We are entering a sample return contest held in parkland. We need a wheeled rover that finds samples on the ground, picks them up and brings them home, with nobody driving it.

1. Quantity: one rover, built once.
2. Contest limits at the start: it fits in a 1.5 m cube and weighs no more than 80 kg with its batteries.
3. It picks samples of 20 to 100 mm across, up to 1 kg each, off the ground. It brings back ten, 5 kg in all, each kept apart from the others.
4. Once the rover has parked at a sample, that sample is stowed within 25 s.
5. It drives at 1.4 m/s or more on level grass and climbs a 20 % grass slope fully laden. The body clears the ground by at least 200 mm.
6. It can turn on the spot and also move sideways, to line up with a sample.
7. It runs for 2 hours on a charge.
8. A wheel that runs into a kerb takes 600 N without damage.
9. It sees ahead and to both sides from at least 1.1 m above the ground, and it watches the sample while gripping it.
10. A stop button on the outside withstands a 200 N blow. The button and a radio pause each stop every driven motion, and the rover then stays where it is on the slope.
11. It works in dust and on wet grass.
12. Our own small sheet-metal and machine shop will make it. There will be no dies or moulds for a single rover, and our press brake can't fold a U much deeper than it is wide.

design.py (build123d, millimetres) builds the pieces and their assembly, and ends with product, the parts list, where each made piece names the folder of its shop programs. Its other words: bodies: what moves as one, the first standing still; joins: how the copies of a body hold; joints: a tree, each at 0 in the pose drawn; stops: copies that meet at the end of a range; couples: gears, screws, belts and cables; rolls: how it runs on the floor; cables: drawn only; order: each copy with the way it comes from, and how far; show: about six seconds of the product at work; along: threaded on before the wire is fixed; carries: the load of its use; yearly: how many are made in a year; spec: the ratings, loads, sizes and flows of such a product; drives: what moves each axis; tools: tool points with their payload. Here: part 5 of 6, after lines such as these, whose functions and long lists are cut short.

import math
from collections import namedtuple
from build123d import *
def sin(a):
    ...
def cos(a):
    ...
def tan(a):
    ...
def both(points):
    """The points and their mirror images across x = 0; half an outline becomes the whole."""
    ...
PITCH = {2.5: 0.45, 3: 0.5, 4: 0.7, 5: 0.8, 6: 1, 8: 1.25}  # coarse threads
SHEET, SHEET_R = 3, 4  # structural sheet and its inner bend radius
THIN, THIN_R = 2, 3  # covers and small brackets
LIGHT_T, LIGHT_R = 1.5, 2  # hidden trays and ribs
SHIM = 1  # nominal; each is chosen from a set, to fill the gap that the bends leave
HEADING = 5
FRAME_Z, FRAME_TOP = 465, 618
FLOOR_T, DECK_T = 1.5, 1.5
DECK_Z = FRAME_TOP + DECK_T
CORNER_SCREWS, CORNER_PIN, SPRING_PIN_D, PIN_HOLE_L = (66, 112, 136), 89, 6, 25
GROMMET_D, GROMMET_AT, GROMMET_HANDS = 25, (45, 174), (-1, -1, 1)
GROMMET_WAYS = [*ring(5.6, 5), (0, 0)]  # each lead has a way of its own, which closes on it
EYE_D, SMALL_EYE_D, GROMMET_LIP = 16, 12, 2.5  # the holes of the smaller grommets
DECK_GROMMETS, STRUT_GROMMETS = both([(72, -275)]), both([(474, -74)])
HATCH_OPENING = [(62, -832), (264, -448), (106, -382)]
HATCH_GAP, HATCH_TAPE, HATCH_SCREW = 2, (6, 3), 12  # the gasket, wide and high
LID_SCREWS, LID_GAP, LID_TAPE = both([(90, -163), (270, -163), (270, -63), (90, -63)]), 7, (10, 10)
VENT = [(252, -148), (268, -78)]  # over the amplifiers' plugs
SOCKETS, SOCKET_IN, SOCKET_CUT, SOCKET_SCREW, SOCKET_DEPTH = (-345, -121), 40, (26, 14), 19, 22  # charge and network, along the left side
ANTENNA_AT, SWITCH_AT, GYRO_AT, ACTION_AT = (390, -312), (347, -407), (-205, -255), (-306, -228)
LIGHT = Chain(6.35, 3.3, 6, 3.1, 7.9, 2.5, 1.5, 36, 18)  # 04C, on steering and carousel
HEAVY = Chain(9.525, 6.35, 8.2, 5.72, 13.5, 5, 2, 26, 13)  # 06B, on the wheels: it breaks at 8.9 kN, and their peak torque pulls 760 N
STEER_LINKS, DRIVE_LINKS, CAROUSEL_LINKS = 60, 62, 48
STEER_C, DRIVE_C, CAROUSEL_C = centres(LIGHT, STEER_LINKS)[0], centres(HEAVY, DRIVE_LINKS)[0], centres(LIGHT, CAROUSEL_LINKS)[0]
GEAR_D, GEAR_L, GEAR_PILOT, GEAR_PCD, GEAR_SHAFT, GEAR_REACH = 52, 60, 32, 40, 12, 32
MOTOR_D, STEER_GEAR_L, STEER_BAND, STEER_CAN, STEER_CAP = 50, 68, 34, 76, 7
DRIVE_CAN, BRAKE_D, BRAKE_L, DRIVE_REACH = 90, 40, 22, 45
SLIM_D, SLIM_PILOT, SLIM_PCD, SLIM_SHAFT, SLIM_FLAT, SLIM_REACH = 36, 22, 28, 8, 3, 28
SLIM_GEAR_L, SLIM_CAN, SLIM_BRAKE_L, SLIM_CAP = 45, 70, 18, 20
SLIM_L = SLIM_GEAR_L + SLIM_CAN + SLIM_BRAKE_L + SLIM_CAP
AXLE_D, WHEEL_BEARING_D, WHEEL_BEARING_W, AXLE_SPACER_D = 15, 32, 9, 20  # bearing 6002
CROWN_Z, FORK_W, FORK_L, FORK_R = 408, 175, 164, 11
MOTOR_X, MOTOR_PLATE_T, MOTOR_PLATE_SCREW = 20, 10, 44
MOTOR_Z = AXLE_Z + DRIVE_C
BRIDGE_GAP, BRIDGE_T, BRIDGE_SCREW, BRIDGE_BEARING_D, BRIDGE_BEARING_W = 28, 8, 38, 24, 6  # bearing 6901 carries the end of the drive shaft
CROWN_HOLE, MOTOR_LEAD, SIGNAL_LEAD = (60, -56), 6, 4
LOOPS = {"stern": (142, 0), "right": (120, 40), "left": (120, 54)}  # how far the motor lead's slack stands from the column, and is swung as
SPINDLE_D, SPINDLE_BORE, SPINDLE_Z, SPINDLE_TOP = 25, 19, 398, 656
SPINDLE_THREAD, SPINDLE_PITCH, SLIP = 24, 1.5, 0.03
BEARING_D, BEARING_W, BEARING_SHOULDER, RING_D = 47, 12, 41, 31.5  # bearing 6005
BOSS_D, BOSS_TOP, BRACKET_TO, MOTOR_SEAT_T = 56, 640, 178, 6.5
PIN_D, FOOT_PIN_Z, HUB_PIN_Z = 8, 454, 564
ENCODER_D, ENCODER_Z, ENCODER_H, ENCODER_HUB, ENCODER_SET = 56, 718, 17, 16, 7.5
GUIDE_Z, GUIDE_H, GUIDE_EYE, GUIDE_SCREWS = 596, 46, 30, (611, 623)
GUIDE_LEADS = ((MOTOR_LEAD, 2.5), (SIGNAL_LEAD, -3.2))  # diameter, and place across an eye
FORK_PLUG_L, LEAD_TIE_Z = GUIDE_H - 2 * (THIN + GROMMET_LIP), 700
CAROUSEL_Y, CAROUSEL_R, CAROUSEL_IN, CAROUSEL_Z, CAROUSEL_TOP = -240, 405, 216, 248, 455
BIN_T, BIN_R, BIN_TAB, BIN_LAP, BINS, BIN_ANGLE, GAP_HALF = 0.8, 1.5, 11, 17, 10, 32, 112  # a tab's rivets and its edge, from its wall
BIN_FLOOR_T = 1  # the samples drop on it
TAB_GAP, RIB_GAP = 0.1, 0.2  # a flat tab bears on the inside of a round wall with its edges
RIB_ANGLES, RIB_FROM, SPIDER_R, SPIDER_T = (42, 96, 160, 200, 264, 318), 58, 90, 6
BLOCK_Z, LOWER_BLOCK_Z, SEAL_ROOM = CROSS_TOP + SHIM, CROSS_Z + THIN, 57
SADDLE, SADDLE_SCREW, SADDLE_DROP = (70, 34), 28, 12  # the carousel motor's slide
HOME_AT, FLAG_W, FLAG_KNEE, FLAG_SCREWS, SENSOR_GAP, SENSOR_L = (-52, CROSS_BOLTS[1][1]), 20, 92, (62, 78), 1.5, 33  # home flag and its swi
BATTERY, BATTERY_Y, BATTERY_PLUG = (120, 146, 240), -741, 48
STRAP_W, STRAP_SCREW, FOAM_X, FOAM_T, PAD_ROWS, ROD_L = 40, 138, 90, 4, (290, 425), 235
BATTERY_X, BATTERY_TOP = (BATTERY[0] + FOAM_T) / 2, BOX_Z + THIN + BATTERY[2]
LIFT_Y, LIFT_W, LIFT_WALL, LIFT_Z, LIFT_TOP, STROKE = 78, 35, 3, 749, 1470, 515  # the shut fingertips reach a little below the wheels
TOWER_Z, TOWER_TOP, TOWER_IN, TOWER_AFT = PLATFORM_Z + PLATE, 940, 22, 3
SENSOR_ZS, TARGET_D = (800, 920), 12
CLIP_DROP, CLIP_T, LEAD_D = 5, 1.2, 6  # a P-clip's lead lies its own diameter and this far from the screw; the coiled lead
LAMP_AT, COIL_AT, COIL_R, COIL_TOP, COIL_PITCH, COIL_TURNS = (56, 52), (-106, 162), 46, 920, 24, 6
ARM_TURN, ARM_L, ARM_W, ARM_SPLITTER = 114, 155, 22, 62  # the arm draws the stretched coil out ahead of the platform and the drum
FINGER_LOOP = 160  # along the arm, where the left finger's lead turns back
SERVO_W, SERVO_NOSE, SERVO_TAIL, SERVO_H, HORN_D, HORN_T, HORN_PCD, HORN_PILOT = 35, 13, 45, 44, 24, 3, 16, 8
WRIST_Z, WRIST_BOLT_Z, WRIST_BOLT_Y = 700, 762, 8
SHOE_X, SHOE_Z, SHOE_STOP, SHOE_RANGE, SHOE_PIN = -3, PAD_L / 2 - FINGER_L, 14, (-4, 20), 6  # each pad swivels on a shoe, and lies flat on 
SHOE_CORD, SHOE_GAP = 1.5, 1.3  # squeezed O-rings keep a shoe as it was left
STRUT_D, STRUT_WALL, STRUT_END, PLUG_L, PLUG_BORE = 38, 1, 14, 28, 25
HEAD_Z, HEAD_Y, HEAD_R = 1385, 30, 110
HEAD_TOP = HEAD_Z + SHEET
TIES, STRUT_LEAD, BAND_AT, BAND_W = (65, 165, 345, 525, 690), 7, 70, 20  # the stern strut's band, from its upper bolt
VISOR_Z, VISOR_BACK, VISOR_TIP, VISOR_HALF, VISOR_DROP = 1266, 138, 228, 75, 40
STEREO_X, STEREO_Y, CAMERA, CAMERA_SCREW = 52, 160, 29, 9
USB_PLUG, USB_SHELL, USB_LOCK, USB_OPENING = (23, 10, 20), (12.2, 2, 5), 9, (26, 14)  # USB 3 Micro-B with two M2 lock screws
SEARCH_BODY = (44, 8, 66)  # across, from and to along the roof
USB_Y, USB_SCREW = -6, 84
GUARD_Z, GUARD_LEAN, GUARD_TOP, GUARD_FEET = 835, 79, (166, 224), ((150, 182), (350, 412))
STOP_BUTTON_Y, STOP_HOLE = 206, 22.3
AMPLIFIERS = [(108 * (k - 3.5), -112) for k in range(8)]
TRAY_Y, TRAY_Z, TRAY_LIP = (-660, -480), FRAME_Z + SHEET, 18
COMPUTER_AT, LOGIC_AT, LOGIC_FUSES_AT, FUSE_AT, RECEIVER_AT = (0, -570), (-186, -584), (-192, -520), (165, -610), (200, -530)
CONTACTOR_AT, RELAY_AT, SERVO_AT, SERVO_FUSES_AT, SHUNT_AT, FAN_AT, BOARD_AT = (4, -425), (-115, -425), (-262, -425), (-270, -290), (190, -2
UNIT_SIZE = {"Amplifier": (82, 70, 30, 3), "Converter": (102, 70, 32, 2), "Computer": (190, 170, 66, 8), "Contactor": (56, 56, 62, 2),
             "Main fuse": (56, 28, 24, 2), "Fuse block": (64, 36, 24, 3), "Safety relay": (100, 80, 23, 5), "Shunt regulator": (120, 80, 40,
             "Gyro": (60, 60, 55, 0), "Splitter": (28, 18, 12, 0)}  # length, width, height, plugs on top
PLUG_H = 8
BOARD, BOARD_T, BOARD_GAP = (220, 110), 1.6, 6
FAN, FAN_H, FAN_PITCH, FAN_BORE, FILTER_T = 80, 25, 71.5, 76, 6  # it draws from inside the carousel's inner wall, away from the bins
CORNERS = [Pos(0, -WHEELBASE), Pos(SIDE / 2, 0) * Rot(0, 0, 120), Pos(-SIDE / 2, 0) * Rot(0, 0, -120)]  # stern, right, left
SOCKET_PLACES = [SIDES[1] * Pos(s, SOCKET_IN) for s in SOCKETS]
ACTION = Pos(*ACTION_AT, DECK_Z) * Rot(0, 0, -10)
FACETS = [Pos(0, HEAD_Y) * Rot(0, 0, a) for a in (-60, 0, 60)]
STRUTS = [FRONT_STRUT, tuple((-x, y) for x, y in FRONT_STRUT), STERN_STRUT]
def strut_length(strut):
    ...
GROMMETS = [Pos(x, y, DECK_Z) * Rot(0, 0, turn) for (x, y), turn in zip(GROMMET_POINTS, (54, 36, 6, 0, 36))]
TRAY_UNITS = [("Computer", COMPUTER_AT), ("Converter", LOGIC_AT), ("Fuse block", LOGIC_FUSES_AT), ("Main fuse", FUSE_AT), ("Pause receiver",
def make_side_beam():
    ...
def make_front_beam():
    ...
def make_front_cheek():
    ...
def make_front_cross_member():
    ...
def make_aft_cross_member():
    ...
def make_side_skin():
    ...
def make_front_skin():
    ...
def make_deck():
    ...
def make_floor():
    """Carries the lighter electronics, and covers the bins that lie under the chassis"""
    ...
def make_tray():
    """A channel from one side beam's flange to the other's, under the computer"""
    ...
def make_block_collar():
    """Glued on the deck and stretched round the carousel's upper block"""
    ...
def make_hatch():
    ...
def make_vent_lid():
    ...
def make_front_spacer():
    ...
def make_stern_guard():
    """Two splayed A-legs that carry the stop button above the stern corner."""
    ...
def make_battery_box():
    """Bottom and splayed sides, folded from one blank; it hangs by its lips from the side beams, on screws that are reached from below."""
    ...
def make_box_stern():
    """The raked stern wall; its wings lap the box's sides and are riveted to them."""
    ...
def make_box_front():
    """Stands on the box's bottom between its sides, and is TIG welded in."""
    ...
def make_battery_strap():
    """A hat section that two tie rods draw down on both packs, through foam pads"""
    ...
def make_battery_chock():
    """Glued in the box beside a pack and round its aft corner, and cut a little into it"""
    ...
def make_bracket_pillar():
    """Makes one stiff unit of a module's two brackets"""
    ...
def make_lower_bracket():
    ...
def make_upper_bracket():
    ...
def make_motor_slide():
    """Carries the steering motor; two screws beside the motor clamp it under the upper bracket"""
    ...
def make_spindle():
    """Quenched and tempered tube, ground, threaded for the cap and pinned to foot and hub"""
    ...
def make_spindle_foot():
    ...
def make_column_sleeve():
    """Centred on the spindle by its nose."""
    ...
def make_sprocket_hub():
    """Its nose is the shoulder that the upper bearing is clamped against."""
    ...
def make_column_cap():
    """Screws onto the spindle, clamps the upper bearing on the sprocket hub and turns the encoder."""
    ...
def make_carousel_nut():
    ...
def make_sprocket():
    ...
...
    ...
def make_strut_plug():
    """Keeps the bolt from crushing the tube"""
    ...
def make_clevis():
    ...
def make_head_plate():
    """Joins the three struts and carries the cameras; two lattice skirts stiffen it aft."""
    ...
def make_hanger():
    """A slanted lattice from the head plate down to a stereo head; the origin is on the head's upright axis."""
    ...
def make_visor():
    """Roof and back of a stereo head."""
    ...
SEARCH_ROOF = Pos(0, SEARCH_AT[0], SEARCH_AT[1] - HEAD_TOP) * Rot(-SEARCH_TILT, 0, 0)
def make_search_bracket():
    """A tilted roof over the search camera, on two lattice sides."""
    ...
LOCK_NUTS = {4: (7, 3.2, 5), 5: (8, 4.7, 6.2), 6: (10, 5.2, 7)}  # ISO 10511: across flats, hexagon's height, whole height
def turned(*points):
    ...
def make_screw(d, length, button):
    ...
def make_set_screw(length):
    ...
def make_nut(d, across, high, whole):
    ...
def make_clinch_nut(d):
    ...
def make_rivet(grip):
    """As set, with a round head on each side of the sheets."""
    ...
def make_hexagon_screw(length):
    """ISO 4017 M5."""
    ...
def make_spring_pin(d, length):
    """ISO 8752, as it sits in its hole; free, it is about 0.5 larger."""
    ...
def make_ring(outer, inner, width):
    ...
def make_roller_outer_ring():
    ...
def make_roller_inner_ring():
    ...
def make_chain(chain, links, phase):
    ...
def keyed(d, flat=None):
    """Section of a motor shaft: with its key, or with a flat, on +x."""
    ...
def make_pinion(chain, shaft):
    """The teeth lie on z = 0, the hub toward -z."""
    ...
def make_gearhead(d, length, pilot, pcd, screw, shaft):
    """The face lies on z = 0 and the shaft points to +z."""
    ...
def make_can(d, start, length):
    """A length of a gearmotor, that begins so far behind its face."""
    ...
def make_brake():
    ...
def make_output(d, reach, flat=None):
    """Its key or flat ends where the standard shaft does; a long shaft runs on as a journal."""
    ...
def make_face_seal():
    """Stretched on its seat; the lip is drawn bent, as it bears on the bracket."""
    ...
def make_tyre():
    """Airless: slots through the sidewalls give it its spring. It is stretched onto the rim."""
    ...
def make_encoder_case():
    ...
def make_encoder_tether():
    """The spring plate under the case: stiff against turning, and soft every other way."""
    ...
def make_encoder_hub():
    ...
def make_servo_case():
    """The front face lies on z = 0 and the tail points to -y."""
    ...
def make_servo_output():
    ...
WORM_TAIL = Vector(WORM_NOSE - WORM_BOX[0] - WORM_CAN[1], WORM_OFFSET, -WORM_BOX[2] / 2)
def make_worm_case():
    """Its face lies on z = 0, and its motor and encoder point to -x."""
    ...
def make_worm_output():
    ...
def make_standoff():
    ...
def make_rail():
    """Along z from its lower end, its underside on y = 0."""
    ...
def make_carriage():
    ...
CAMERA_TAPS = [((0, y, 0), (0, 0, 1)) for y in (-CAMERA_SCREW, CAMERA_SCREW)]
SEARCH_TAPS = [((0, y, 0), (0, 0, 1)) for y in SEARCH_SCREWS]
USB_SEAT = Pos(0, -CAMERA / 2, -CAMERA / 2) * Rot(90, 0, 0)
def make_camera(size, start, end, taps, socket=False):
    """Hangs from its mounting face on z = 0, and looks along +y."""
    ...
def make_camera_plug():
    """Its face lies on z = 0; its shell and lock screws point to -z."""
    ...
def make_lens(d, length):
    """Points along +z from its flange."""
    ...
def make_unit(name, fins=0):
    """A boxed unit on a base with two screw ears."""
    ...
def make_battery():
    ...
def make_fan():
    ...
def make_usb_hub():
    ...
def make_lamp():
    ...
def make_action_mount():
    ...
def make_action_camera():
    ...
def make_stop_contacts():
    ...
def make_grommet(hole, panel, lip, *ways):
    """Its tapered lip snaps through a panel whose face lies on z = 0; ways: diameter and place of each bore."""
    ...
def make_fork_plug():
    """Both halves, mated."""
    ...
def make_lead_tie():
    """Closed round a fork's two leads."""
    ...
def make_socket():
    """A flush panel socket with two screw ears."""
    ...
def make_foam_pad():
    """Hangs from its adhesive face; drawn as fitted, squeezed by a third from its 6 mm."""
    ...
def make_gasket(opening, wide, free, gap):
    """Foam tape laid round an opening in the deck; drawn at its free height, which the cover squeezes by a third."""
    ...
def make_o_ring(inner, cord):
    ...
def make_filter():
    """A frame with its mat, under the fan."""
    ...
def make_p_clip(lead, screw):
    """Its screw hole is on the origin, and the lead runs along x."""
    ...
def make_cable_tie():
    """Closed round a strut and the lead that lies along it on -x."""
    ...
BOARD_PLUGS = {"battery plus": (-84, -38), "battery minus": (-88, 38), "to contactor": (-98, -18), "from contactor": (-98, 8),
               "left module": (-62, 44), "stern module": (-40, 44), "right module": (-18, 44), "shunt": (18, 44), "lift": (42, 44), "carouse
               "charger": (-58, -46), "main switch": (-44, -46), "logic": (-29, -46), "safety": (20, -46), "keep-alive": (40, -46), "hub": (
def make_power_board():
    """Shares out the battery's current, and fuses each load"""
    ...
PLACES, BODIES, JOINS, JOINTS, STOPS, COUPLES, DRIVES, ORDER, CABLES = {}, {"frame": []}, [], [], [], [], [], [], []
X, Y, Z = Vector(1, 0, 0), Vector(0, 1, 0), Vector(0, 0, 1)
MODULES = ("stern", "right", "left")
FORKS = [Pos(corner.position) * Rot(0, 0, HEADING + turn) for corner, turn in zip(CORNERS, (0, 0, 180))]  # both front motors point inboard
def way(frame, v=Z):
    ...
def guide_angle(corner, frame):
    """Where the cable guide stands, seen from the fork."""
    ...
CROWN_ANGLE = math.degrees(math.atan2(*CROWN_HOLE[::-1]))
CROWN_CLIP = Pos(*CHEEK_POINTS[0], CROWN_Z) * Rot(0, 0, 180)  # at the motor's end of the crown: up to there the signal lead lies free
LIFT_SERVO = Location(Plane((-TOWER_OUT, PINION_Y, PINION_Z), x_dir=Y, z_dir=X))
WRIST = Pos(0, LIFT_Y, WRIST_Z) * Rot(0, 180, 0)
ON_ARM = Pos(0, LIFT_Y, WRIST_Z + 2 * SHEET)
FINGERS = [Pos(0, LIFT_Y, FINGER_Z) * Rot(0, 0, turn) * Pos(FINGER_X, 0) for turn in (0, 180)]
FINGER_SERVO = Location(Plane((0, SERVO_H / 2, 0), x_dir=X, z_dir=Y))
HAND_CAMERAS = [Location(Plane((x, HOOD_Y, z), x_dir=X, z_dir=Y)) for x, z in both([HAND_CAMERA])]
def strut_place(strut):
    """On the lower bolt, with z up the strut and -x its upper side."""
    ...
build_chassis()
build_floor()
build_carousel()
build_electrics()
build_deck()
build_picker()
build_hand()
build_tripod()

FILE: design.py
# ======== Electrics
# Rail         Source                                                       Volts  Amperes
# Battery      two 60 A packs in parallel, through the 100 A main fuse      25.6   50 rated, 98 peak; 10 mm2 from each pack, then 16 mm2, all on M5 studs
# Charge       deck socket, through a 10 A fuse to the battery              29.2   8
# Switched     battery, through a 10 A fuse and the main switch             25.6   5; with the switch off nothing draws current
# Logic        switched rail, through the first converter and a fuse block  12     5 to the computer (fused 7.5), 0.2 to the fan (fused 1)
# Hub          switched rail, through a 3 A fuse                            25.6   1; it gives the seven head cameras 5 V
# Safety       switched rail, through a 2 A fuse                            25.6   0.4: safety relay, pause receiver and the contactor's coil
# Keep-alive   switched rail, through a 2 A fuse                            25.6   0.7: the amplifiers' logic and encoders, so that a stop loses no position
# Motor bus    battery, through the 100 A contactor                         25.6   45 rated, 93 peak; the shunt regulator (fused 30) holds it under 30.5 V
# Module, 3    motor bus, through a 30 A fuse and an XT60 plug              25.6   13 rated, 26 peak, on 2 x 4 mm2
# Lift         motor bus, through a 5 A fuse                                25.6   1.6 rated, 4.4 peak
# Carousel     motor bus, through a 5 A fuse                                25.6   1.5 rated, 3 peak
# Servo bus    motor bus, 10 A fuse, second converter and a fuse block      12     5 rated, 14.7 at stall (7.7 from the bus); each servo has its own pair and 5 A fuse
# Load                        Driver or input                                   Cable
# Drive motor, 3              its own amplifier, set to 10 A, 20 A peak         cream 6 mm, 2 x 1.5 mm2, over the column and through the fork's plug
# Drive encoder and brake, 3  feedback input and brake output of the same       black 4 mm, 8 cores, the same way
# Steering motor, encoder, 3  its own amplifier, set to 3 A, 6 A peak           black 5 mm, 2 x 0.75 mm2 and 4 signal cores
# Column encoder, 3           second feedback input of that amplifier           grey 3 mm, 6 cores
# Carousel motor and brake    its own amplifier, set to 1.5 A, 3 A peak         black 5 mm, 2 x 0.5 mm2, and 6 cores for brake and encoder
# Lift motor, encoder         its own amplifier, set to 1.6 A, 4.4 A peak       grey 5 mm, 2 x 0.75 mm2 and 4 signal cores
# Wrist, two fingers          drivers inside the servos, RS-485 from computer   6 mm, 3 pairs of 0.5 mm2 and a data pair, coiled; then 4 mm from the splitter to each
# Home and limit switches, 3  digital inputs of the computer                    grey 3 mm, 3 cores
# Hand cameras, gyro, hub     USB ports of the computer                         black 4 and 3 mm; 7 mm up the left strut
# Action camera               charged from a USB port of the computer           black 3 mm
# Network socket              Ethernet port of the computer                     grey 4 mm
# Amplifiers, 8               CAN from the computer, in a chain                 violet 3 mm
# Their torque-off inputs     two contacts of the safety relay, in a chain      yellow 4 mm, 6 cores with the keep-alive
# Stop button                 both channels of the safety relay                 grey 4 mm, 4 cores, a pair to each contact
# Contactor                   coil from the safety relay, mirror contact to it  black 3 mm, 4 cores
# Fan                         logic fuse block                                  black 3 mm, 2 cores
# Lamps, 2                    board, lit while the motor bus is live            black 3 mm, 2 cores
# The stop button, the pause contact and the main switch each drop the safety relay. It opens the contactor, takes the torque off all amplifiers and
# disables the servos' converter, so that one welded contact or one short doesn't defeat a stop. The wheel and carousel brakes close, the lift's worm holds,
# and the fingers go slack. Nothing starts again until the reset key of the pause transmitter is pressed, and not then if the contactor has stuck.
RED, CREAM, ORANGE, VIOLET, YELLOW, PALE = "red rubber", "#d8d2bc rubber", "#d8381c rubber", "#6a3d9a rubber", "yellow rubber", "grey rubber"
SHEATH = "black rubber"


def spot(frame, x, y, z):
    return (frame * Pos(x, y, z)).position


def on(body, *points):
    return [(body, Vector(p)) for p in points]


def cable(d, finish, *corners, radius=0, after=0):
    """Straight runs between the corners, joined by bends of four diameters, or of the radius after so many corners, as far as the runs allow."""
    bodies, points = zip(*(c if isinstance(c, tuple) and isinstance(c[0], str) else ("frame", Vector(c)) for c in corners))
    runs = [b - a for a, b in zip(points, points[1:])]
    halves = [0, *(tan(a.get_angle(b) / 2) for a, b in zip(runs, runs[1:])), 0]
    room = [run.length / (a + b or 1) for run, a, b in zip(runs, halves, halves[1:])]
    through = [(bodies[0], points[0], runs[0])]
    for k in range(1, len(runs)):
        back = min(radius if radius and k >= after else 4 * d, room[k - 1], room[k]) * halves[k]
        through += [(bodies[k], points[k] + run.normalized() * (hand * back), run) for hand, run in ((-1, runs[k - 1]), (1, runs[k]))]
    through.append((bodies[-1], points[-1], runs[-1]))
    through = [p for p, q in zip(through, through[1:]) if (p[1] - q[1]).length > 1] + through[-1:]
    CABLES.append({"d": d, "finish": finish, "through": [[body, [round(v, 2) for v in p], [round(v, 4) for v in run.normalized()]] for body, p, run in through]})


def level(z, *points):
    return [Vector(*tuple(p)[:2], z) for p in points]


def across(start, z, *points):
    """Up or down from the start, along the points at one height, and up or down to the last of them."""
    return [start, *level(z, start, *points), points[-1]]


def unit_top(name, at_):
    return (TRAY_Z + LIGHT_T if (name, at_) in TRAY_UNITS else FRAME_Z) + UNIT_SIZE[name][2]


def plug(name, at_, k, dx=0, dy=0):
    length, _, _, plugs = UNIT_SIZE[name]
    return Vector(at_[0] + length * ((k + 0.5) / plugs - 0.5) + dx, at_[1] + dy, unit_top(name, at_) + PLUG_H)


def lid(name, at_, dy, dx=0):
    """A small lead's socket in a unit's top face."""
    return Vector(at_[0] + dx, at_[1] + dy, unit_top(name, at_))


def board_plug(name, dx=0, dy=0):
    return Vector(BOARD_AT[0] + BOARD_PLUGS[name][0] + dx, BOARD_AT[1] + BOARD_PLUGS[name][1] + dy, FRAME_Z + BOARD_GAP + BOARD_T)


AXES = ("left steering", "left wheel", "stern wheel", "stern steering", "lift", "carousel", "right wheel", "right steering")  # the amplifiers, from left to right
SUPPLY, MOTOR, SIGNAL = range(3)


def amplifier(axis, k, dx=0, dy=-7):
    return plug("Amplifier", AMPLIFIERS[AXES.index(axis)], k, dx, dy)


def port(k, dy=0):
    return plug("Computer", COMPUTER_AT, k, dy=dy)


def relay(k, dy=0):
    return plug("Safety relay", RELAY_AT, k, dy=dy)


def way_of(grommet, k):
    """One lead's place in a grommet."""
    return spot(grommet, *GROMMET_WAYS[k], 0)


def wire_supply():
    right, left = (Vector(hand * BATTERY_X, BATTERY_Y + BATTERY_PLUG, BATTERY_TOP + 2 * PLUG_H) for hand in (1, -1))
    charge, network = (spot(place, 0, 0, DECK_Z - SOCKET_DEPTH) for place in SOCKET_PLACES)
    fan = Vector(FAN_AT[0] - FAN / 2 + 1, FAN_AT[1] - 20, FRAME_Z + FILTER_T + FAN_H)
    cable(6.5, RED, *across(right + Vector(9, -5), 530, plug("Main fuse", FUSE_AT, 1, 0, -5)))
    cable(6.5, RED, *across(left + Vector(9, -5), 560, plug("Main fuse", FUSE_AT, 1, 0, 5)))
    cable(6.5, SHEATH, *across(right + Vector(-9, 5), 570, board_plug("battery minus", 4)))
    cable(6.5, SHEATH, *across(left + Vector(-9, 5), 590, board_plug("battery minus", -4)))
    cable(8, RED, *across(plug("Main fuse", FUSE_AT, 0), 530, (112, -500), board_plug("battery plus")))
    cable(8, RED, *across(board_plug("to contactor"), 561, plug("Contactor", CONTACTOR_AT, 1, 0, -4)))
    cable(8, RED, *across(board_plug("from contactor"), 561, plug("Contactor", CONTACTOR_AT, 0, 0, 6)))
    cable(5, SHEATH, *across(board_plug("main switch"), 504, Vector(*SWITCH_AT, FRAME_TOP - 26)))
    cable(5, SHEATH, *across(board_plug("charger"), 512, (60, -474), (-266, -474), (-266, -330), charge))
    cable(3, SHEATH, *across(Vector(*ANTENNA_AT, DECK_Z - 9), 524, (290, -345), lid("Pause receiver", RECEIVER_AT, -18)))
    cable(3, PALE, *across(plug("Pause receiver", RECEIVER_AT, 0), 554, port(7, -5)))
    cable(5, SHEATH, *across(board_plug("logic"), 552, plug("Converter", LOGIC_AT, 0)))
    cable(5, SHEATH, *across(plug("Converter", LOGIC_AT, 1), 526, plug("Fuse block", LOGIC_FUSES_AT, 2)))
    cable(5, SHEATH, *across(plug("Fuse block", LOGIC_FUSES_AT, 1), 560, port(0, -5)))
    cable(3, SHEATH, *across(plug("Fuse block", LOGIC_FUSES_AT, 0), 516, (-160, -365), fan))
    cable(4, PALE, *across(network, 574, port(0, 5)))
    cable(7, SHEATH, *across(board_plug("left module"), 556, amplifier("left wheel", SUPPLY)))
    cable(7, SHEATH, *across(board_plug("stern module"), 528, (62, -188), amplifier("stern steering", SUPPLY)))
    cable(7, SHEATH, *across(board_plug("right module"), 532, (165, -250), amplifier("right wheel", SUPPLY)))
    cable(7, SHEATH, *across(board_plug("shunt"), 556, plug("Shunt regulator", SHUNT_AT, 0)))
    cable(5, SHEATH, *across(board_plug("lift"), 540, amplifier("lift", SUPPLY)))
    cable(5, SHEATH, *across(board_plug("carousel"), 570, (210, -340), (210, -150), amplifier("carousel", SUPPLY)))
    cable(5, SHEATH, *across(board_plug("servos"), 530, (226, -394), (-120, -394), plug("Converter", SERVO_AT, 1)))
    cable(6, SHEATH, *across(plug("Converter", SERVO_AT, 0), 524, plug("Fuse block", SERVO_FUSES_AT, 0)))
    for first, second in (("left wheel", "left steering"), ("stern steering", "stern wheel"), ("right wheel", "right steering")):
        cable(7, SHEATH, *across(amplifier(first, SUPPLY, dy=7), 526, amplifier(second, SUPPLY, dy=7)))
    cable(3, VIOLET, *across(port(7, 5), 554, amplifier(AXES[-1], SIGNAL, 4, 0)))
    for first, second in zip(AXES, AXES[1:]):
        cable(3, VIOLET, *across(amplifier(second, SIGNAL, -4, 0), 514, amplifier(first, SIGNAL, 4, 0)))
    cable(3, VIOLET, *across(port(3, -5), 580, plug("Fuse block", SERVO_FUSES_AT, 2)))
    cable(3, PALE, *across(Vector(*HOME_AT, CAROUSEL_TOP + SENSOR_GAP + SENSOR_L), 557, port(4)))


def wire_safety():
    hole, contacts = way_of(GROMMETS[0], 0), spot(CORNERS[0], -5, STOP_BUTTON_Y - 12, GUARD_Z + SHEET - 47)
    cable(4, PALE, *across(relay(0), 568, hole + Z * 40), (-26, contacts.Y - 14, 715), *level(755, contacts), contacts)
    cable(4, PALE, *across(plug("Pause receiver", RECEIVER_AT, 1), 566, relay(1)))
    cable(4, SHEATH, *across(board_plug("safety"), 540, relay(2, -5)))
    cable(4, SHEATH, *across(board_plug("keep-alive"), 546, relay(3, -5)))
    cable(3, SHEATH, *across(relay(4), 552, lid("Contactor", CONTACTOR_AT, -20, -14)))
    cable(3, YELLOW, *across(relay(2, 5), 537, plug("Converter", SERVO_AT, 1, 0, 7)))
    cable(4, YELLOW, *across(relay(3, 5), 521, (-300, -150), lid("Amplifier", AMPLIFIERS[0], 24, -8)))
    for first, second in zip(AMPLIFIERS, AMPLIFIERS[1:]):
        cable(4, YELLOW, *across(lid("Amplifier", first, 24, 8), 510, lid("Amplifier", second, 24, -8)))


def wire_module(name, corner, frame, hand, grommet):
    """Four leads rise beside the steering motor. Two arch over the column to a plug in the guide, and hang from there to the crown in a loop that is long enough for half a turn each way."""
    fork, top, eye = f"{name} steering", FRAME_TOP - MOTOR_SEAT_T + STEER_GEAR_L + STEER_BAND + STEER_CAN + STEER_CAP, -BOSS_D / 2 - GUIDE_EYE
    ends = [amplifier(f"{name} wheel", MOTOR), amplifier(f"{name} wheel", SIGNAL), amplifier(fork, MOTOR), amplifier(fork, SIGNAL)]
    holes = [way_of(grommet, k) for k in {"stern": (1, 4, 2, 3), "right": (2, 1, 3, 0), "left": (4, 1, 3, 2)}[name]]
    heights = {"stern": (584, 570, 552, 538), "right": (570, 562, 542, 534), "left": (562, 570, 534, 542)}[name]
    lanes = [level(548, end, (x, y), (x, -700)) for x, y, end in zip((-152, -145, -138, -131), (-143, -149, -154, -159), ends)] if name == "stern" else [level(z, end) for z, end in zip(heights, ends)]
    inside = [[end, *lane, *level(z, hole), hole + Z * 5] for end, lane, hole, z in zip(ends, lanes, holes, heights)]

    def local(*points):
        return [spot(corner, hand * x, y, z) for x, y, z in points]

    def crown(*points):
        return on(fork, *(spot(frame, *p) for p in points))

    def bow(r, aside_by, z):
        angle = (guide_angle(corner, frame) + CROWN_ANGLE) / 2 + aside_by + LOOPS[name][1]
        return r * cos(angle), r * sin(angle), z
    (_, cream), (_, black), socket = *GUIDE_LEADS, GUIDE_Z + THIN + GROMMET_LIP
    cable(MOTOR_LEAD, CREAM, *inside[0], *level(675, holes[0]), *local((21, 143, 750), (20, 128, 880), (8, 20, 905), (cream, eye, 800), (cream, eye, socket + FORK_PLUG_L)), radius=70, after=len(inside[0]))
    cable(MOTOR_LEAD, CREAM, *local((cream, eye, socket), (cream, eye, 558)),
          *crown(bow(LOOPS[name][0], 0, 526), bow(LOOPS[name][0], 0, 472), *((*CROWN_HOLE, z) for z in (446, CROWN_Z - 6, 364)), (10, -60, MOTOR_Z), (-62, -60, MOTOR_Z), (-62, -MOTOR_D / 2, MOTOR_Z)), radius=40)
    tail, clip = MOTOR_X - GEAR_L - DRIVE_CAN - BRAKE_L / 2, spot(CROWN_CLIP, 0, -SIGNAL_LEAD - CLIP_DROP, SIGNAL_LEAD / 2 + CLIP_T)
    cable(SIGNAL_LEAD, SHEATH, *inside[1], *level(665, holes[1]), *local((11, 143, 740), (10, 130, 866), (0, 22, 890), (black, eye, 790), (black, eye, socket + FORK_PLUG_L)), radius=70, after=len(inside[1]))
    cable(SIGNAL_LEAD, SHEATH, *local((black, eye, socket), (black, eye, 556)),
          *crown(bow(106, -9, 492), (86, clip.Y, 460), (86, clip.Y, clip.Z), (-82, clip.Y, clip.Z), (-106, -40, 446), (tail, 0, 440), (tail, 0, MOTOR_Z + BRAKE_D / 2)), radius=40)
    cable(5, SHEATH, *inside[2], *level(658, holes[2]), *local((32, 132, 694), (35, 92, 752), (20, 30, 790), (8, 30, 862), (0, STEER_C, 862), (0, STEER_C, top)), radius=36, after=len(inside[2]))
    cable(3, PALE, *inside[3], *level(642, holes[3]), *local((36, 92, 722), (0, 66, ENCODER_Z + 8.5), (0, 48, ENCODER_Z + 8.5)))


def rise(grommet, k, start, z, *lane):
    """From a plug under the deck, through a grommet, to a window of the platform."""
    shift, hand = way_of(grommet, k) - grommet.position, math.copysign(1, grommet.position.X)
    slant = shift - Z * shift.Y
    return [*across(start, z, *lane, grommet.position + Z * 35 + slant), Vector(hand * 44, 6, 745) + slant, Vector(hand * 66, 44, 754) + slant]


def wire_picker():
    right, left = GROMMETS[3:]
    for k, (z, place) in enumerate(zip(SENSOR_ZS, (0, 4))):
        way_up, tail = rise(right, place, port(6, 5 - 10 * k), 574 + 6 * k), Vector(LIFT_W / 2 + SENSOR_GAP + SENSOR_L, LIFT_Y, z)
        cable(3, PALE, *way_up, *level(z, way_up[-1]), (72, tail.Y, z), tail)
    lamp = Vector(LAMP_AT[0] + 8, LAMP_AT[1], TOWER_TOP + SHEET + 6)
    cable(3, SHEATH, *rise(right, 1, board_plug("lamps"), 545), (76, 62, 768), (84, 64, 790), (84, lamp.Y, 850), *level(lamp.Z, (84, lamp.Y)), lamp)
    cable(3, SHEATH, *both([(LAMP_AT[0] - 8, LAMP_AT[1], lamp.Z), (36, LAMP_AT[1], lamp.Z), (26, 30, lamp.Z)]))
    for place, grommet, k, computer, z in zip(HAND_CAMERAS, (right, left), (3, 0), (5, 2), (575, 562)):
        back, way_up = spot(place * USB_SEAT, 0, -USB_PLUG[1] / 2, USB_PLUG[2] - 3), rise(grommet, k, port(computer, 5), z)
        cable(4, SHEATH, *way_up, *level(back.Z, way_up[-1], (math.copysign(42, back.X), 76), (math.copysign(42, back.X), 120), (back.X, 145)), back)
    gyro, hole = Vector(GYRO_AT[0], GYRO_AT[1] - UNIT_SIZE["Gyro"][1] / 2, 645), way_of(left, 3)
    cable(3, SHEATH, port(2, -5), *level(570, port(2, -5), (-60, -400), hole), *level(gyro.Z, hole, (-130, -303), (gyro.X, -303)), gyro)
    base, hole = spot(ACTION, 26, 0, 80), way_of(left, 2)
    cable(3, SHEATH, port(1, 7.5), *level(556, port(1, 7.5), (-76, -400), hole), *level(635, hole, (-140, -294), (base.X + 10, -294)), *level(660, base), base)
    top, hole = Vector(0, CAROUSEL_Y - CAROUSEL_C, BLOCK_Z - SADDLE_DROP + SLIM_L - SLIM_CAP / 2), way_of(right, 2)
    cable(5, SHEATH, amplifier("carousel", MOTOR), *level(590, amplifier("carousel", MOTOR), (80, -160), (56, -240), hole), *level(645, hole), (42, -296, 665), (42, top.Y, top.Z), top + X * SLIM_D / 2)
    tail = spot(LIFT_SERVO, *WORM_TAIL)
    cable(5, PALE, *rise(left, 4, amplifier("lift", MOTOR), 580, (-50, -150), (-50, -252))[:-2], (-40, -120, 730), (tail.X, tail.Y - 24, 790), tail - Y * 24, tail)


def wire_hand():
    """From the fuse block up the tower, down the coil to the splitter on the lift, and from there to each servo."""
    def socket(place):
        return spot(place, 5, -29.5, 5 - SERVO_H)

    def arm(s, across_by, z):
        return spot(ON_ARM * ARM, s, across_by, z)
    way_up, grip_ = rise(GROMMETS[4], 1, plug("Fuse block", SERVO_FUSES_AT, 1), 538, (-240, -268)), Vector(*COIL_AT, TOWER_TOP)
    cable(LEAD_D, PALE, *way_up, *level(800, way_up[-1]), (-76, 78, 850), (-76, 96, 920), (-84, 104, 968), grip_ + Z * 28, grip_)
    corner, lead = COIL_R / cos(22.5), spot(ON_ARM * ARM_CLIP, 0, -LEAD_D - CLIP_DROP, LEAD_D / 2 + CLIP_T)
    turns = [(COIL_AT[0] + corner * cos(a), COIL_AT[1] + corner * sin(a), COIL_TOP - COIL_PITCH * (157.5 - a) / 360) for a in (157.5 - 45 * k for k in range(8 * COIL_TURNS + 1))]
    along, box = way(ON_ARM * ARM, X), UNIT_SIZE["Splitter"]
    cable(LEAD_D, ORANGE, grip_, *(grip_ + Vector(x, y, -20) for x, y in ((0, 0), (-27, -19), (-51, -10))), *turns, (-128, 224, turns[-1][2] - 6),
          *on("lift", lead + along * 28 + Z * 44, lead + along * 28, lead - along * 25, arm(ARM_SPLITTER + 36, -5, 8), arm(ARM_SPLITTER + box[0] / 2, -5, 8)), radius=COIL_R)
    inlet, (right, left) = socket(WRIST), (socket(frame * FINGER_SERVO) for frame in FINGERS)
    cable(4, SHEATH, *on("lift", arm(ARM_SPLITTER - 8, 0, box[2]), arm(ARM_SPLITTER - 8, 0, 28), (-38, 90, 734), (-32, 22, 750), (inlet.X, 22, 762), (inlet.X, inlet.Y, 762), inlet))
    # The left finger's lead runs out beside the arm and back under it, in a loop that lasts for a quarter turn of the wrist each way
    drop, tap_off = left.Z - WRIST_Z - 2 * SHEET, ARM_SPLITTER + 6
    cable(4, SHEATH, *on("lift", arm(ARM_SPLITTER + box[0] / 2, 5, 8), arm(ARM_SPLITTER + 30, 5, 8), arm(FINGER_LOOP, 26, 8), arm(FINGER_LOOP, 26, drop)), *on("wrist", left + Y * 30, left), radius=25)
    cable(4, SHEATH, *on("lift", arm(tap_off, box[1] / 2, 7), arm(tap_off, 42, 7), arm(tap_off + 22, 36, drop + 8)), *on("wrist", (-45, LIFT_Y + 45, left.Z + 8), (45, LIFT_Y - 40, right.Z), right - Y * 23, right))

def wire_head():
    hub_z = HEAD_TOP + 9
    right, left = (Vector(*grommet, 672) for grommet in STRUT_GROMMETS)
    for strut, hand, inside in zip(STRUTS, (1, -1), (across(board_plug("hub"), 496, right), across(port(1), 587, (-200, -385), (-215, -330), (-345, -190), (-355, -140), left))):
        along = [spot(strut_place(strut), -(STRUT_D + STRUT_LEAD) / 2 - 0.1, 0, s) for s in (50, strut_length(strut) - 75)]
        cable(STRUT_LEAD, SHEATH, *inside, *along, (hand * 158, USB_Y, 1335), (hand * 158, USB_Y, hub_z), (hand * 118, USB_Y, hub_z))
    lens_z, plug_y = VISOR_Z - CAMERA / 2, STEREO_Y - CAMERA / 2 - USB_PLUG[2] + 5
    for facet, hand, x, lift in zip([facet for facet in FACETS for _ in range(2)], (1, -1) * 3, (60, 40, 20, -20, -40, -60), (14, 14, 22, 22, 14, 14)):
        edge = spot(facet, hand * 56, HEAD_R + 7, hub_z + lift)
        cable(4, SHEATH, (x, USB_Y + 6, hub_z), (x, USB_Y + 28, hub_z), *[(math.copysign(42, x), 48, hub_z + lift)] * (abs(x) == 20), edge, spot(facet, hand * 56, HEAD_R + 7, 1320),
              *(spot(facet, hand * STEREO_X, plug_y, lens_z + z) for z in (28, USB_PLUG[1] / 2)))
    side = spot(Pos(0, 0, HEAD_TOP) * SEARCH_ROOF, SEARCH_BODY[0] / 2, 20, -25)
    cable(4, SHEATH, (0, USB_Y + 6, hub_z), (0, USB_Y + 30, hub_z), (10, 34, side.Z), (48, 60, side.Z + 4), (48, side.Y, side.Z), side)


wire_supply()
wire_safety()
for row in zip(MODULES, CORNERS, FORKS, GROMMET_HANDS, GROMMETS):
    wire_module(*row)
wire_picker()
wire_hand()
wire_head()


def copies(piece, shape):
    return [shape.moved(place) for place in PLACES[piece]]


if __name__ == "__main__":
    assembly = Compound(children=[
        *copies("Side beam", make_side_beam()),  # Side beam
        *copies("Front beam", make_front_beam()),  # Front beam
        *copies("Front cheek", make_front_cheek()),  # Front cheek
        *copies("Front cross member", make_front_cross_member()),  # Front cross member
        *copies("Aft cross member", make_aft_cross_member()),  # Aft cross member
        *copies("Front spacer", make_front_spacer()),  # Front spacer
        *copies("Floor", make_floor()),  # Floor
        *copies("Tray", make_tray()),  # Tray
        *copies("Deck", make_deck()),  # Deck
        *copies("Side skin", make_side_skin()),  # Side skin
        *copies("Front skin", make_front_skin()),  # Front skin
        *copies("Hatch", make_hatch()),  # Hatch
        *copies("Vent lid", make_vent_lid()),  # Vent lid
        *copies("Block collar", make_block_collar()),  # Block collar
        *copies("Stern guard", make_stern_guard()),  # Stern guard
        *copies("Battery box", make_battery_box()),  # Battery box
        *copies("Box stern", make_box_stern()),  # Box stern
        *copies("Box front", make_box_front()),  # Box front
        *copies("Battery strap", make_battery_strap()),  # Battery strap
        *copies("Battery chock", make_battery_chock()),  # Battery chock
        *copies("Lower bracket", make_lower_bracket()),  # Lower bracket
        *copies("Upper bracket", make_upper_bracket()),  # Upper bracket
        *copies("Bracket pillar", make_bracket_pillar()),  # Bracket pillar
        *copies("Motor slide", make_motor_slide()),  # Motor slide
        *copies("Spindle", make_spindle()),  # Spindle
        *copies("Spindle foot", make_spindle_foot()),  # Spindle foot
        *copies("Column sleeve", make_column_sleeve()),  # Column sleeve
        *copies("Sprocket hub", make_sprocket_hub()),  # Sprocket hub
        *copies("Column cap", make_column_cap()),  # Column cap
        *copies("Sprocket", make_sprocket()),  # Sprocket
        *copies("Encoder stay", make_encoder_stay()),  # Encoder stay
        *copies("Cable guide", make_cable_guide()),  # Cable guide
        *copies("Fork chain side", make_fork_chain_side()),  # Fork chain side
        *copies("Fork motor side", make_fork_motor_side()),  # Fork motor side
        *copies("Fork cheek", make_fork_cheek()),  # Fork cheek
        *copies("Crown plate", make_crown_plate()),  # Crown plate
        *copies("Motor plate", make_motor_plate()),  # Motor plate
        *copies("Shaft bridge", make_shaft_bridge()),  # Shaft bridge
        *copies("Bridge spacer", make_bridge_spacer()),  # Bridge spacer
        *copies("Rim", make_rim()),  # Rim
        *copies("Spoke disc", make_spoke_disc()),  # Spoke disc
        *copies("Wheel hub", make_wheel_hub()),  # Wheel hub
        *copies("Wheel sprocket", make_wheel_sprocket()),  # Wheel sprocket
        *copies("Axle", make_axle()),  # Axle
        *copies("Long axle spacer", make_long_axle_spacer()),  # Long axle spacer
        *copies("Short axle spacer", make_short_axle_spacer()),  # Short axle spacer
        *copies("Bearing spacer", make_bearing_spacer()),  # Bearing spacer
        *copies("Carousel floor", make_carousel_floor()),  # Carousel floor
        *copies("Outer wall", make_outer_wall()),  # Outer wall
        *copies("Inner wall", make_inner_wall()),  # Inner wall
        *copies("Divider", make_divider()),  # Divider
        *copies("Gap wall", make_gap_wall()),  # Gap wall
        *copies("Right gap wall", make_right_gap_wall()),  # Right gap wall
        *copies("Carousel rib", make_carousel_rib()),  # Carousel rib
        *copies("Carousel plate", make_carousel_plate()),  # Carousel plate
        *copies("Home flag", make_home_flag()),  # Home flag
        *copies("Upper block", make_upper_block()),  # Upper block
        *copies("Lower block", make_lower_block()),  # Lower block
        *copies("Block pillar", make_block_pillar()),  # Block pillar
        *copies("Motor saddle", make_motor_saddle()),  # Motor saddle
        *copies("Saddle cover", make_saddle_cover()),  # Saddle cover
        *copies("Carousel nut", make_carousel_nut()),  # Carousel nut
        *copies("Right leg", make_right_leg()),  # Right leg
        *copies("Left leg", make_left_leg()),  # Left leg
        *copies("Right brace", make_right_brace()),  # Right brace
        *copies("Left brace", make_left_brace()),  # Left brace
        *copies("Platform", make_platform()),  # Platform
        *copies("Tower side", make_tower_side()),  # Tower side
        *copies("Tower front", make_tower_front()),  # Tower front
        *copies("Tower back", make_tower_back()),  # Tower back
        *copies("Carriage shim", make_carriage_shim()),  # Carriage shim
        *copies("Tower top", make_tower_top()),  # Tower top
        *copies("Hood", make_hood()),  # Hood
        *copies("Lift tube", make_lift_tube()),  # Lift tube
        *copies("Lift stop", make_lift_stop()),  # Lift stop
        *copies("Tube spacer", make_tube_spacer()),  # Tube spacer
        *copies("Rack", make_rack()),  # Rack
        *copies("Lift pinion", make_lift_pinion()),  # Lift pinion
        *copies("Wrist plate", make_wrist_plate()),  # Wrist plate
        *copies("Left wrist plate", make_left_wrist_plate()),  # Left wrist plate
        *copies("Wrist housing", make_wrist_housing()),  # Wrist housing
        *copies("Wrist cover", make_wrist_cover()),  # Wrist cover
        *copies("Wrist hub", make_wrist_hub()),  # Wrist hub
        *copies("Wrist ring", make_wrist_ring()),  # Wrist ring
        *copies("Lead arm", make_lead_arm()),  # Lead arm
        *copies("Hand bar", make_hand_bar()),  # Hand bar
        *copies("Finger", make_finger()),  # Finger
        *copies("Pad shoe", make_pad_shoe()),  # Pad shoe
        *copies("Finger pad", make_finger_pad()),  # Finger pad
        *copies("Front strut", make_front_strut()),  # Front strut
        *copies("Stern strut", make_stern_strut()),  # Stern strut
        *copies("Strut plug", make_strut_plug()),  # Strut plug
        *copies("Clevis", make_clevis()),  # Clevis
        *copies("Head plate", make_head_plate()),  # Head plate
        *copies("Hanger", make_hanger()),  # Hanger
        *copies("Visor", make_visor()),  # Visor
        *copies("Search bracket", make_search_bracket()),  # Search bracket
        *copies("Power board", make_power_board()),  # Power board
        *copies("Steering gearhead", make_gearhead(GEAR_D, STEER_GEAR_L, GEAR_PILOT, GEAR_PCD, 5, GEAR_SHAFT)),  # Steering gearhead
        *copies("Steering motor flange", make_can(GEAR_D, STEER_GEAR_L, STEER_BAND)),  # Steering motor flange
        *copies("Steering motor", make_can(MOTOR_D, STEER_GEAR_L + STEER_BAND, STEER_CAN)),  # Steering motor
        *copies("Steering motor cap", make_can(MOTOR_D, STEER_GEAR_L + STEER_BAND + STEER_CAN, STEER_CAP)),  # Steering motor cap
        *copies("Steering output", make_output(GEAR_SHAFT, GEAR_REACH)),  # Steering output
        *copies("Drive gearhead", make_gearhead(GEAR_D, GEAR_L, GEAR_PILOT, GEAR_PCD, 5, GEAR_SHAFT)),  # Drive gearhead
        *copies("Drive motor", make_can(MOTOR_D, GEAR_L, DRIVE_CAN)),  # Drive motor
        *copies("Drive brake", make_brake()),  # Drive brake
        *copies("Drive output", make_output(GEAR_SHAFT, DRIVE_REACH)),  # Drive output
        *copies("Carousel gearhead", make_gearhead(SLIM_D, SLIM_GEAR_L, SLIM_PILOT, SLIM_PCD, 3, SLIM_SHAFT)),  # Carousel gearhead
        *copies("Carousel motor", make_can(SLIM_D, SLIM_GEAR_L, SLIM_CAN)),  # Carousel motor
        *copies("Carousel brake", make_can(SLIM_D, SLIM_GEAR_L + SLIM_CAN, SLIM_BRAKE_L)),  # Carousel brake
        *copies("Carousel encoder", make_can(SLIM_D, SLIM_L - SLIM_CAP, SLIM_CAP)),  # Carousel encoder
        *copies("Carousel output", make_output(SLIM_SHAFT, SLIM_REACH, SLIM_FLAT)),  # Carousel output
        *copies("Pinion", make_pinion(LIGHT, keyed(GEAR_SHAFT))),  # Pinion
        *copies("Drive pinion", make_pinion(HEAVY, keyed(GEAR_SHAFT))),  # Drive pinion
        *copies("Carousel pinion", make_pinion(LIGHT, keyed(SLIM_SHAFT, SLIM_FLAT))),  # Carousel pinion
        *copies("Steering chain", make_chain(LIGHT, STEER_LINKS, -HEADING)),  # Steering chain
        *copies("Drive chain", make_chain(HEAVY, DRIVE_LINKS, 0)),  # Drive chain
        *copies("Carousel chain", make_chain(LIGHT, CAROUSEL_LINKS, 0)),  # Carousel chain
        *copies("Bearing 6005 inner ring", make_ring(32, SPINDLE_D, BEARING_W)),  # Bearing 6005 inner ring
        *copies("Bearing 6005 outer ring", make_ring(BEARING_D, 32.4, BEARING_W)),  # Bearing 6005 outer ring
        *copies("Bearing 6002 inner ring", make_ring(20.4, AXLE_D, WHEEL_BEARING_W)),  # Bearing 6002 inner ring
        *copies("Bearing 6002 outer ring", make_ring(WHEEL_BEARING_D, 20.8, WHEEL_BEARING_W)),  # Bearing 6002 outer ring
        *copies("Bearing 6901 inner ring", make_ring(15.8, GEAR_SHAFT, BRIDGE_BEARING_W)),  # Bearing 6901 inner ring
        *copies("Bearing 6901 outer ring", make_ring(BRIDGE_BEARING_D, 16.2, BRIDGE_BEARING_W)),  # Bearing 6901 outer ring
        *copies("Wrist bearing inner ring", make_roller_inner_ring()),  # Wrist bearing inner ring
        *copies("Wrist bearing outer ring", make_roller_outer_ring()),  # Wrist bearing outer ring
        *copies("Face seal", make_face_seal()),  # Face seal
        *copies("Motor seal", make_o_ring(SLIM_D - 1, 2)),  # Motor seal
        *copies("Friction ring", make_o_ring(SHOE_PIN, SHOE_CORD)),  # Friction ring
        *copies("Tyre", make_tyre()),  # Tyre
        *copies("Encoder case", make_encoder_case()),  # Encoder case
        *copies("Encoder tether", make_encoder_tether()),  # Encoder tether
        *copies("Encoder hub", make_encoder_hub()),  # Encoder hub
        *copies("Servo case", make_servo_case()),  # Servo case
        *copies("Servo output", make_servo_output()),  # Servo output
        *copies("Lift servo case", make_worm_case()),  # Lift servo case
        *copies("Lift servo output", make_worm_output()),  # Lift servo output
        *copies("Rail", make_rail()),  # Rail
        *copies("Carriage", make_carriage()),  # Carriage
        *copies("Proximity switch", turned((0, 0), (8, 0), (8, 28), (6, 28), (6, SENSOR_L), (0, SENSOR_L))),  # Proximity switch
        *copies("Thin nut M8", make_nut(8, 13, 4, 4)),  # Thin nut M8
        *copies("Camera", make_camera(CAMERA, -CAMERA / 2, CAMERA / 2, CAMERA_TAPS, socket=True)),  # Camera
        *copies("Camera lens", make_lens(27, 32)),  # Camera lens
        *copies("Camera plug", make_camera_plug()),  # Camera plug
        *copies("Search camera", make_camera(*SEARCH_BODY, SEARCH_TAPS)),  # Search camera
        *copies("Search lens", make_lens(42, 58)),  # Search lens
        *copies("USB hub", make_usb_hub()),  # USB hub
        *copies("Lamp", make_lamp()),  # Lamp
        *copies("Action camera mount", make_action_mount()),  # Action camera mount
        *copies("Action camera", make_action_camera()),  # Action camera
        *copies("Gyro", make_unit("Gyro")),  # Gyro
        *copies("Antenna", turned((0, -9), (6, -9), (6, 0), (12, 0), (12, 10), (9, 12), (8, 84), (5, 86), (0, 86))),  # Antenna
        *copies("Main switch", turned((0, -26), (26, -26), (26, 0), (12, 0), (12, 11), (4.5, 11), (6, 26), (0, 28))),  # Main switch
        *copies("Panel nut M12", make_nut(12, 18, 6, 6)),  # Panel nut M12
        *copies("Charge socket", make_socket()),  # Charge socket
        *copies("Network socket", make_socket()),  # Network socket
        *copies("Panel nut M6", make_nut(6, 10, 3.2, 3.2)),  # Panel nut M6
        *copies("Stop button body", turned((0, -13), (22, -13), (22, 0), (29.5, 0), (29.5, 10), (27.5, 11), (18.3, 11), (18.3, 5), (0, 5))),  # Stop button body
        *copies("Stop button head", turned((0, 10), (18, 10), (18, 20), (29, 20), (30, 22), (30, 31), (26, 36), (16, 39), (0, 39))),  # Stop button head
        *copies("Stop button nut", turned((22, -SHEET), (29, -SHEET), (29, -SHEET - 6), (22, -SHEET - 6))),  # Stop button nut
        *copies("Stop button contacts", make_stop_contacts()),  # Stop button contacts
        *copies("Battery", make_battery()),  # Battery
        *copies("Amplifier", make_unit("Amplifier")),  # Amplifier
        *copies("Converter", make_unit("Converter", fins=6)),  # Converter
        *copies("Computer", make_unit("Computer", fins=14)),  # Computer
        *copies("Contactor", make_unit("Contactor")),  # Contactor
        *copies("Main fuse", make_unit("Main fuse")),  # Main fuse
        *copies("Fuse block", make_unit("Fuse block")),  # Fuse block
        *copies("Safety relay", make_unit("Safety relay")),  # Safety relay
        *copies("Shunt regulator", make_unit("Shunt regulator")),  # Shunt regulator
        *copies("Pause receiver", make_unit("Pause receiver")),  # Pause receiver
        *copies("Splitter", make_unit("Splitter")),  # Splitter
        *copies("Fan", make_fan()),  # Fan
        *copies("Fan filter", make_filter()),  # Fan filter
        *copies("Board spacer", make_ring(6, 3.2, BOARD_GAP)),  # Board spacer
        *copies("Shoe pin", make_standoff()),  # Shoe pin
        *copies("Lid spacer", make_ring(6, 3.2, LID_GAP)),  # Lid spacer
        *copies("Hatch spacer", make_ring(6, 3.2, HATCH_GAP)),  # Hatch spacer
        *copies("Grommet", make_grommet(GROMMET_D, DECK_T, 2.4, *((3, p) for p in GROMMET_WAYS))),  # Grommet
        *copies("Strut grommet", make_grommet(GROMMET_D, DECK_T, 2.4, (STRUT_LEAD, (0, 0)))),  # Strut grommet
        *copies("Small grommet", make_grommet(SMALL_EYE_D, SHEET, 1.6, (MOTOR_LEAD, (0, 0)))),  # Small grommet
        *copies("Eye grommet", make_grommet(EYE_D, THIN, 1.8, *((d, (x, 0)) for d, x in GUIDE_LEADS))),  # Eye grommet
        *copies("Cord grip", make_grommet(SMALL_EYE_D, SHEET, 1.6, (LEAD_D, (0, 0)))),  # Cord grip
        *copies("P-clip", make_p_clip(LEAD_D, 4)),  # P-clip
        *copies("Small P-clip", make_p_clip(SIGNAL_LEAD, 3)),  # Small P-clip
        *copies("Fork plug", make_fork_plug()),  # Fork plug
        *copies("Foam pad", make_foam_pad()),  # Foam pad
        *copies("Lid gasket", make_gasket(VENT, *LID_TAPE, LID_GAP)),  # Lid gasket
        *copies("Hatch gasket", make_gasket(HATCH_OPENING, *HATCH_TAPE, HATCH_GAP)),  # Hatch gasket
        *copies("Post spacer", make_ring(10, 4.3, SHEET)),  # Post spacer
        *copies("Shim M4", make_ring(8, 4.1, SHIM)),  # Shim M4
        *copies("Shim M5", make_ring(10, 5.1, SHIM)),  # Shim M5
        *copies("Washer M5", make_ring(10, 5.3, 1)),  # Washer M5
        *copies("Hexagon screw M5x20", make_hexagon_screw(20)),  # Hexagon screw M5x20
        *copies("Hexagon screw M5x45", make_hexagon_screw(45)),  # Hexagon screw M5x45
        *copies("Tie rod M5x235", turned((0, -ROD_L), (5, -ROD_L), (5, 0), (0, 0))),  # Tie rod M5x235
        *copies("Spring pin 6x14", make_spring_pin(SPRING_PIN_D, 14)),  # Spring pin 6x14
        *copies("Spring pin 8x40", make_spring_pin(PIN_D, 40)),  # Spring pin 8x40
        *copies("Spring pin 8x45", make_spring_pin(PIN_D, 45)),  # Spring pin 8x45
        *copies("Rivet 3x2", make_rivet(2 * BIN_T + TAB_GAP)),  # Rivet 3x2
        *copies("Short rivet 3x2", make_rivet(2 * BIN_T)),  # Short rivet 3x2
        *copies("Floor rivet 3x2", make_rivet(BIN_FLOOR_T + BIN_T)),  # Floor rivet 3x2
        *copies("Rivet 3x2.5", make_rivet(BIN_FLOOR_T + LIGHT_T)),  # Rivet 3x2.5
        *copies("Rivet 3x4", make_rivet(2 * THIN)),  # Rivet 3x4
        *copies("Rivet 3x7.5", make_rivet(SPIDER_T + LIGHT_T)),  # Rivet 3x7.5
        *copies("Cable tie", make_cable_tie()),  # Cable tie
        *copies("Lead tie", make_lead_tie()),  # Lead tie
        *copies("Strut band", make_ring(STRUT_D + 3, STRUT_D, BAND_W)),  # Strut band
        *copies("Button screw M3x6", make_screw(3, 6, button=True)),  # Button screw M3x6
        *copies("Button screw M3x8", make_screw(3, 8, button=True)),  # Button screw M3x8
        *copies("Button screw M3x10", make_screw(3, 10, button=True)),  # Button screw M3x10
        *copies("Button screw M3x12", make_screw(3, 12, button=True)),  # Button screw M3x12
        *copies("Button screw M3x14", make_screw(3, 14, button=True)),  # Button screw M3x14
        *copies("Button screw M4x8", make_screw(4, 8, button=True)),  # Button screw M4x8
        *copies("Button screw M4x10", make_screw(4, 10, button=True)),  # Button screw M4x10
        *copies("Button screw M4x12", make_screw(4, 12, button=True)),  # Button screw M4x12
        *copies("Button screw M4x16", make_screw(4, 16, button=True)),  # Button screw M4x16
        *copies("Button screw M4x20", make_screw(4, 20, button=True)),  # Button screw M4x20
        *copies("Button screw M5x10", make_screw(5, 10, button=True)),  # Button screw M5x10
        *copies("Button screw M5x12", make_screw(5, 12, button=True)),  # Button screw M5x12
        *copies("Button screw M5x16", make_screw(5, 16, button=True)),  # Button screw M5x16
        *copies("Button screw M5x20", make_screw(5, 20, button=True)),  # Button screw M5x20
        *copies("Button screw M8x16", make_screw(8, 16, button=True)),  # Button screw M8x16
        *copies("Cap screw M2.5x6", make_screw(2.5, 6, button=False)),  # Cap screw M2.5x6
        *copies("Cap screw M2.5x10", make_screw(2.5, 10, button=False)),  # Cap screw M2.5x10
        *copies("Cap screw M2.5x16", make_screw(2.5, 16, button=False)),  # Cap screw M2.5x16
        *copies("Cap screw M3x6", make_screw(3, 6, button=False)),  # Cap screw M3x6
        *copies("Cap screw M3x8", make_screw(3, 8, button=False)),  # Cap screw M3x8
        *copies("Cap screw M3x12", make_screw(3, 12, button=False)),  # Cap screw M3x12
        *copies("Cap screw M3x16", make_screw(3, 16, button=False)),  # Cap screw M3x16
        *copies("Cap screw M3x20", make_screw(3, 20, button=False)),  # Cap screw M3x20
        *copies("Cap screw M3x35", make_screw(3, 35, button=False)),  # Cap screw M3x35
        *copies("Cap screw M4x50", make_screw(4, 50, button=False)),  # Cap screw M4x50
        *copies("Cap screw M5x12", make_screw(5, 12, button=False)),  # Cap screw M5x12
        *copies("Cap screw M5x16", make_screw(5, 16, button=False)),  # Cap screw M5x16
        *copies("Cap screw M5x20", make_screw(5, 20, button=False)),  # Cap screw M5x20
        *copies("Cap screw M6x50", make_screw(6, 50, button=False)),  # Cap screw M6x50
        *copies("Clinch nut M3", make_clinch_nut(3)),  # Clinch nut M3
        *copies("Clinch nut M4", make_clinch_nut(4)),  # Clinch nut M4
        *copies("Clinch nut M5", make_clinch_nut(5)),  # Clinch nut M5
        *copies("Lock nut M4", make_nut(4, *LOCK_NUTS[4])),  # Lock nut M4
        *copies("Lock nut M5", make_nut(5, *LOCK_NUTS[5])),  # Lock nut M5
        *copies("Lock nut M6", make_nut(6, *LOCK_NUTS[6])),  # Lock nut M6
        *copies("Set screw M4x5", make_set_screw(5)),  # Set screw M4x5
        *copies("Set screw M4x6", make_set_screw(6)),  # Set screw M4x6
        *copies("Set screw M4x10", make_set_screw(10)),  # Set screw M4x10
    ])

BAR_STOCK, SHEET_STOCK = "aluminium 6061-T6", "aluminium 5052-H32"
BARE, BRIGHT, GREY, STEEL, RUBBER, BLACK_PAINT = "aluminium", "polished aluminium", "#7b7f82 anodised aluminium", "stainless steel", "black rubber", "black paint"
GOLD, MIRROR, DARK, BLACK = "#a3a035 anodised aluminium", "#b0a67c anodised aluminium", "#55565e anodised aluminium", "#17171a anodised aluminium"
STEERING_MOTOR = "planetary gear motor 52 mm, 24 V 3 A, 91:1, 34 rpm, 5.9 N m, encoder"
DRIVE_MOTOR = "planetary gear motor 52 mm, 24 V 200 W 10 A, 26:1, 200 rpm, 8.6 N m, long shaft, encoder and power-off brake"
CAROUSEL_MOTOR = "planetary gear motor 36 mm, 24 V 1.5 A, 100:1, 60 rpm, 3 N m, encoder and power-off brake"
SERVO = "bus servo 35 x 58 x 44, 12 V 4.9 A, 7.1 N m stall, 70 rpm, absolute encoder, horn and idler"
LIFT_MOTOR = "self-locking worm gear motor 58 x 40, 24 V 1.6 A, 100:1, 65 rpm, 2.4 N m, 7 N m stall at 4.4 A, encoder, D shaft 8"
COLUMN_BEARING = "sealed ball bearing 6005-2RS, 25 x 47 x 12"
WHEEL_BEARING = "sealed ball bearing 6002-2RS, 15 x 32 x 9"
SHAFT_BEARING = "sealed ball bearing 6901-2RS, 12 x 24 x 6"
WRIST_BEARING = "crossed roller bearing 25 x 41 x 8, split outer ring, 3.83 kN"
ENCODER = "absolute hollow-shaft encoder 56 mm with its own bearings and spring tether, 5 V, bore 10 with set screw"
RAIL = "profile rail and two carriages, miniature 12, 675 long, 2.84 kN"
SMALL_CAMERA = "USB 3 camera 29 mm, 5 V 2 W, with lens"
LARGE_CAMERA = "USB 3 camera 44 mm, 20 megapixels, 5 V 4 W, with lens"
ACTION_CAMERA = "action camera, USB 5 V 3 W, with housing, arm and adhesive pad"
STOP_BUTTON = "emergency stop switch for a 22 mm hole, 30 mm mushroom, latching, two NC contacts 24 V 6 A"


def made(folder, material, finish=BARE, **more):
    return {"folder": folder, "material": material, "finish": finish, **more}


def bought(name, material, finish, grams, **more):
    return {"bought": name, "material": material, "finish": finish, "grams": grams, **more}


def thread(d, mouth, out, depth, pitch=None, male=False):
    return {"male": male, "d": d, "pitch": pitch or PITCH[d], "from": list(mouth), "to": list(Vector(mouth) - Vector(out) * depth)}


def each(joint, value):
    return {f"{name} {joint}": value for name in MODULES}


def grip(angle):
    """Both fingers, with their pads kept upright by the sample."""
    return {f"{side} {joint}": angle for side in ("right", "left") for joint in ("finger", "pad")}


product = {
    "name": "Three-wheeled sample return rover",
    "yearly": 1,  # a contest entry, built once
    "pieces": {
        "Side beam": made("side_beam", SHEET_STOCK),
        "Front beam": made("front_beam", SHEET_STOCK),
        "Front cheek": made("front_cheek", SHEET_STOCK),
        "Front cross member": made("front_cross_member", SHEET_STOCK),
        "Aft cross member": made("aft_cross_member", SHEET_STOCK),
        "Front spacer": made("front_spacer", BAR_STOCK),
        "Floor": made("floor", SHEET_STOCK),
        "Tray": made("tray", SHEET_STOCK),
        "Deck": made("deck", SHEET_STOCK, BRIGHT),
        "Side skin": made("side_skin", SHEET_STOCK, GOLD),
        "Front skin": made("front_skin", SHEET_STOCK, GOLD),
        "Hatch": made("hatch", SHEET_STOCK, MIRROR),
        "Vent lid": made("vent_lid", SHEET_STOCK, DARK),
        "Block collar": made("block_collar", "rubber", RUBBER),
        "Stern guard": made("stern_guard", SHEET_STOCK, BRIGHT),
        "Battery box": made("battery_box", SHEET_STOCK),
        "Box stern": made("box_stern", SHEET_STOCK),
        "Box front": made("box_front", SHEET_STOCK),
        "Battery strap": made("battery_strap", SHEET_STOCK),
        "Battery chock": made("battery_chock", "foam", RUBBER),
        "Lower bracket": made("lower_bracket", BAR_STOCK),
        "Upper bracket": made("upper_bracket", BAR_STOCK),
        "Bracket pillar": made("bracket_pillar", BAR_STOCK),
        "Motor slide": made("motor_slide", BAR_STOCK),
        "Spindle": made("spindle", "alloy steel 42CrMo4", "zinc steel", threads=[thread(SPINDLE_THREAD, (0, 0, SPINDLE_TOP - SPINDLE_Z), Z, SPINDLE_TOP - BOSS_TOP - 2, SPINDLE_PITCH, male=True)]),
        "Spindle foot": made("spindle_foot", BAR_STOCK),
        "Column sleeve": made("column_sleeve", BAR_STOCK),
        "Sprocket hub": made("sprocket_hub", BAR_STOCK, BLACK),
        "Column cap": made("column_cap", BAR_STOCK, threads=[thread(SPINDLE_THREAD, (0, 0, 0), -Z, SPINDLE_TOP - BOSS_TOP + 4, SPINDLE_PITCH)]),
        "Sprocket": made("sprocket", "stainless steel 304", STEEL),
        "Encoder stay": made("encoder_stay", SHEET_STOCK),
        "Cable guide": made("cable_guide", SHEET_STOCK),
        "Fork chain side": made("fork_chain_side", SHEET_STOCK),
        "Fork motor side": made("fork_motor_side", SHEET_STOCK),
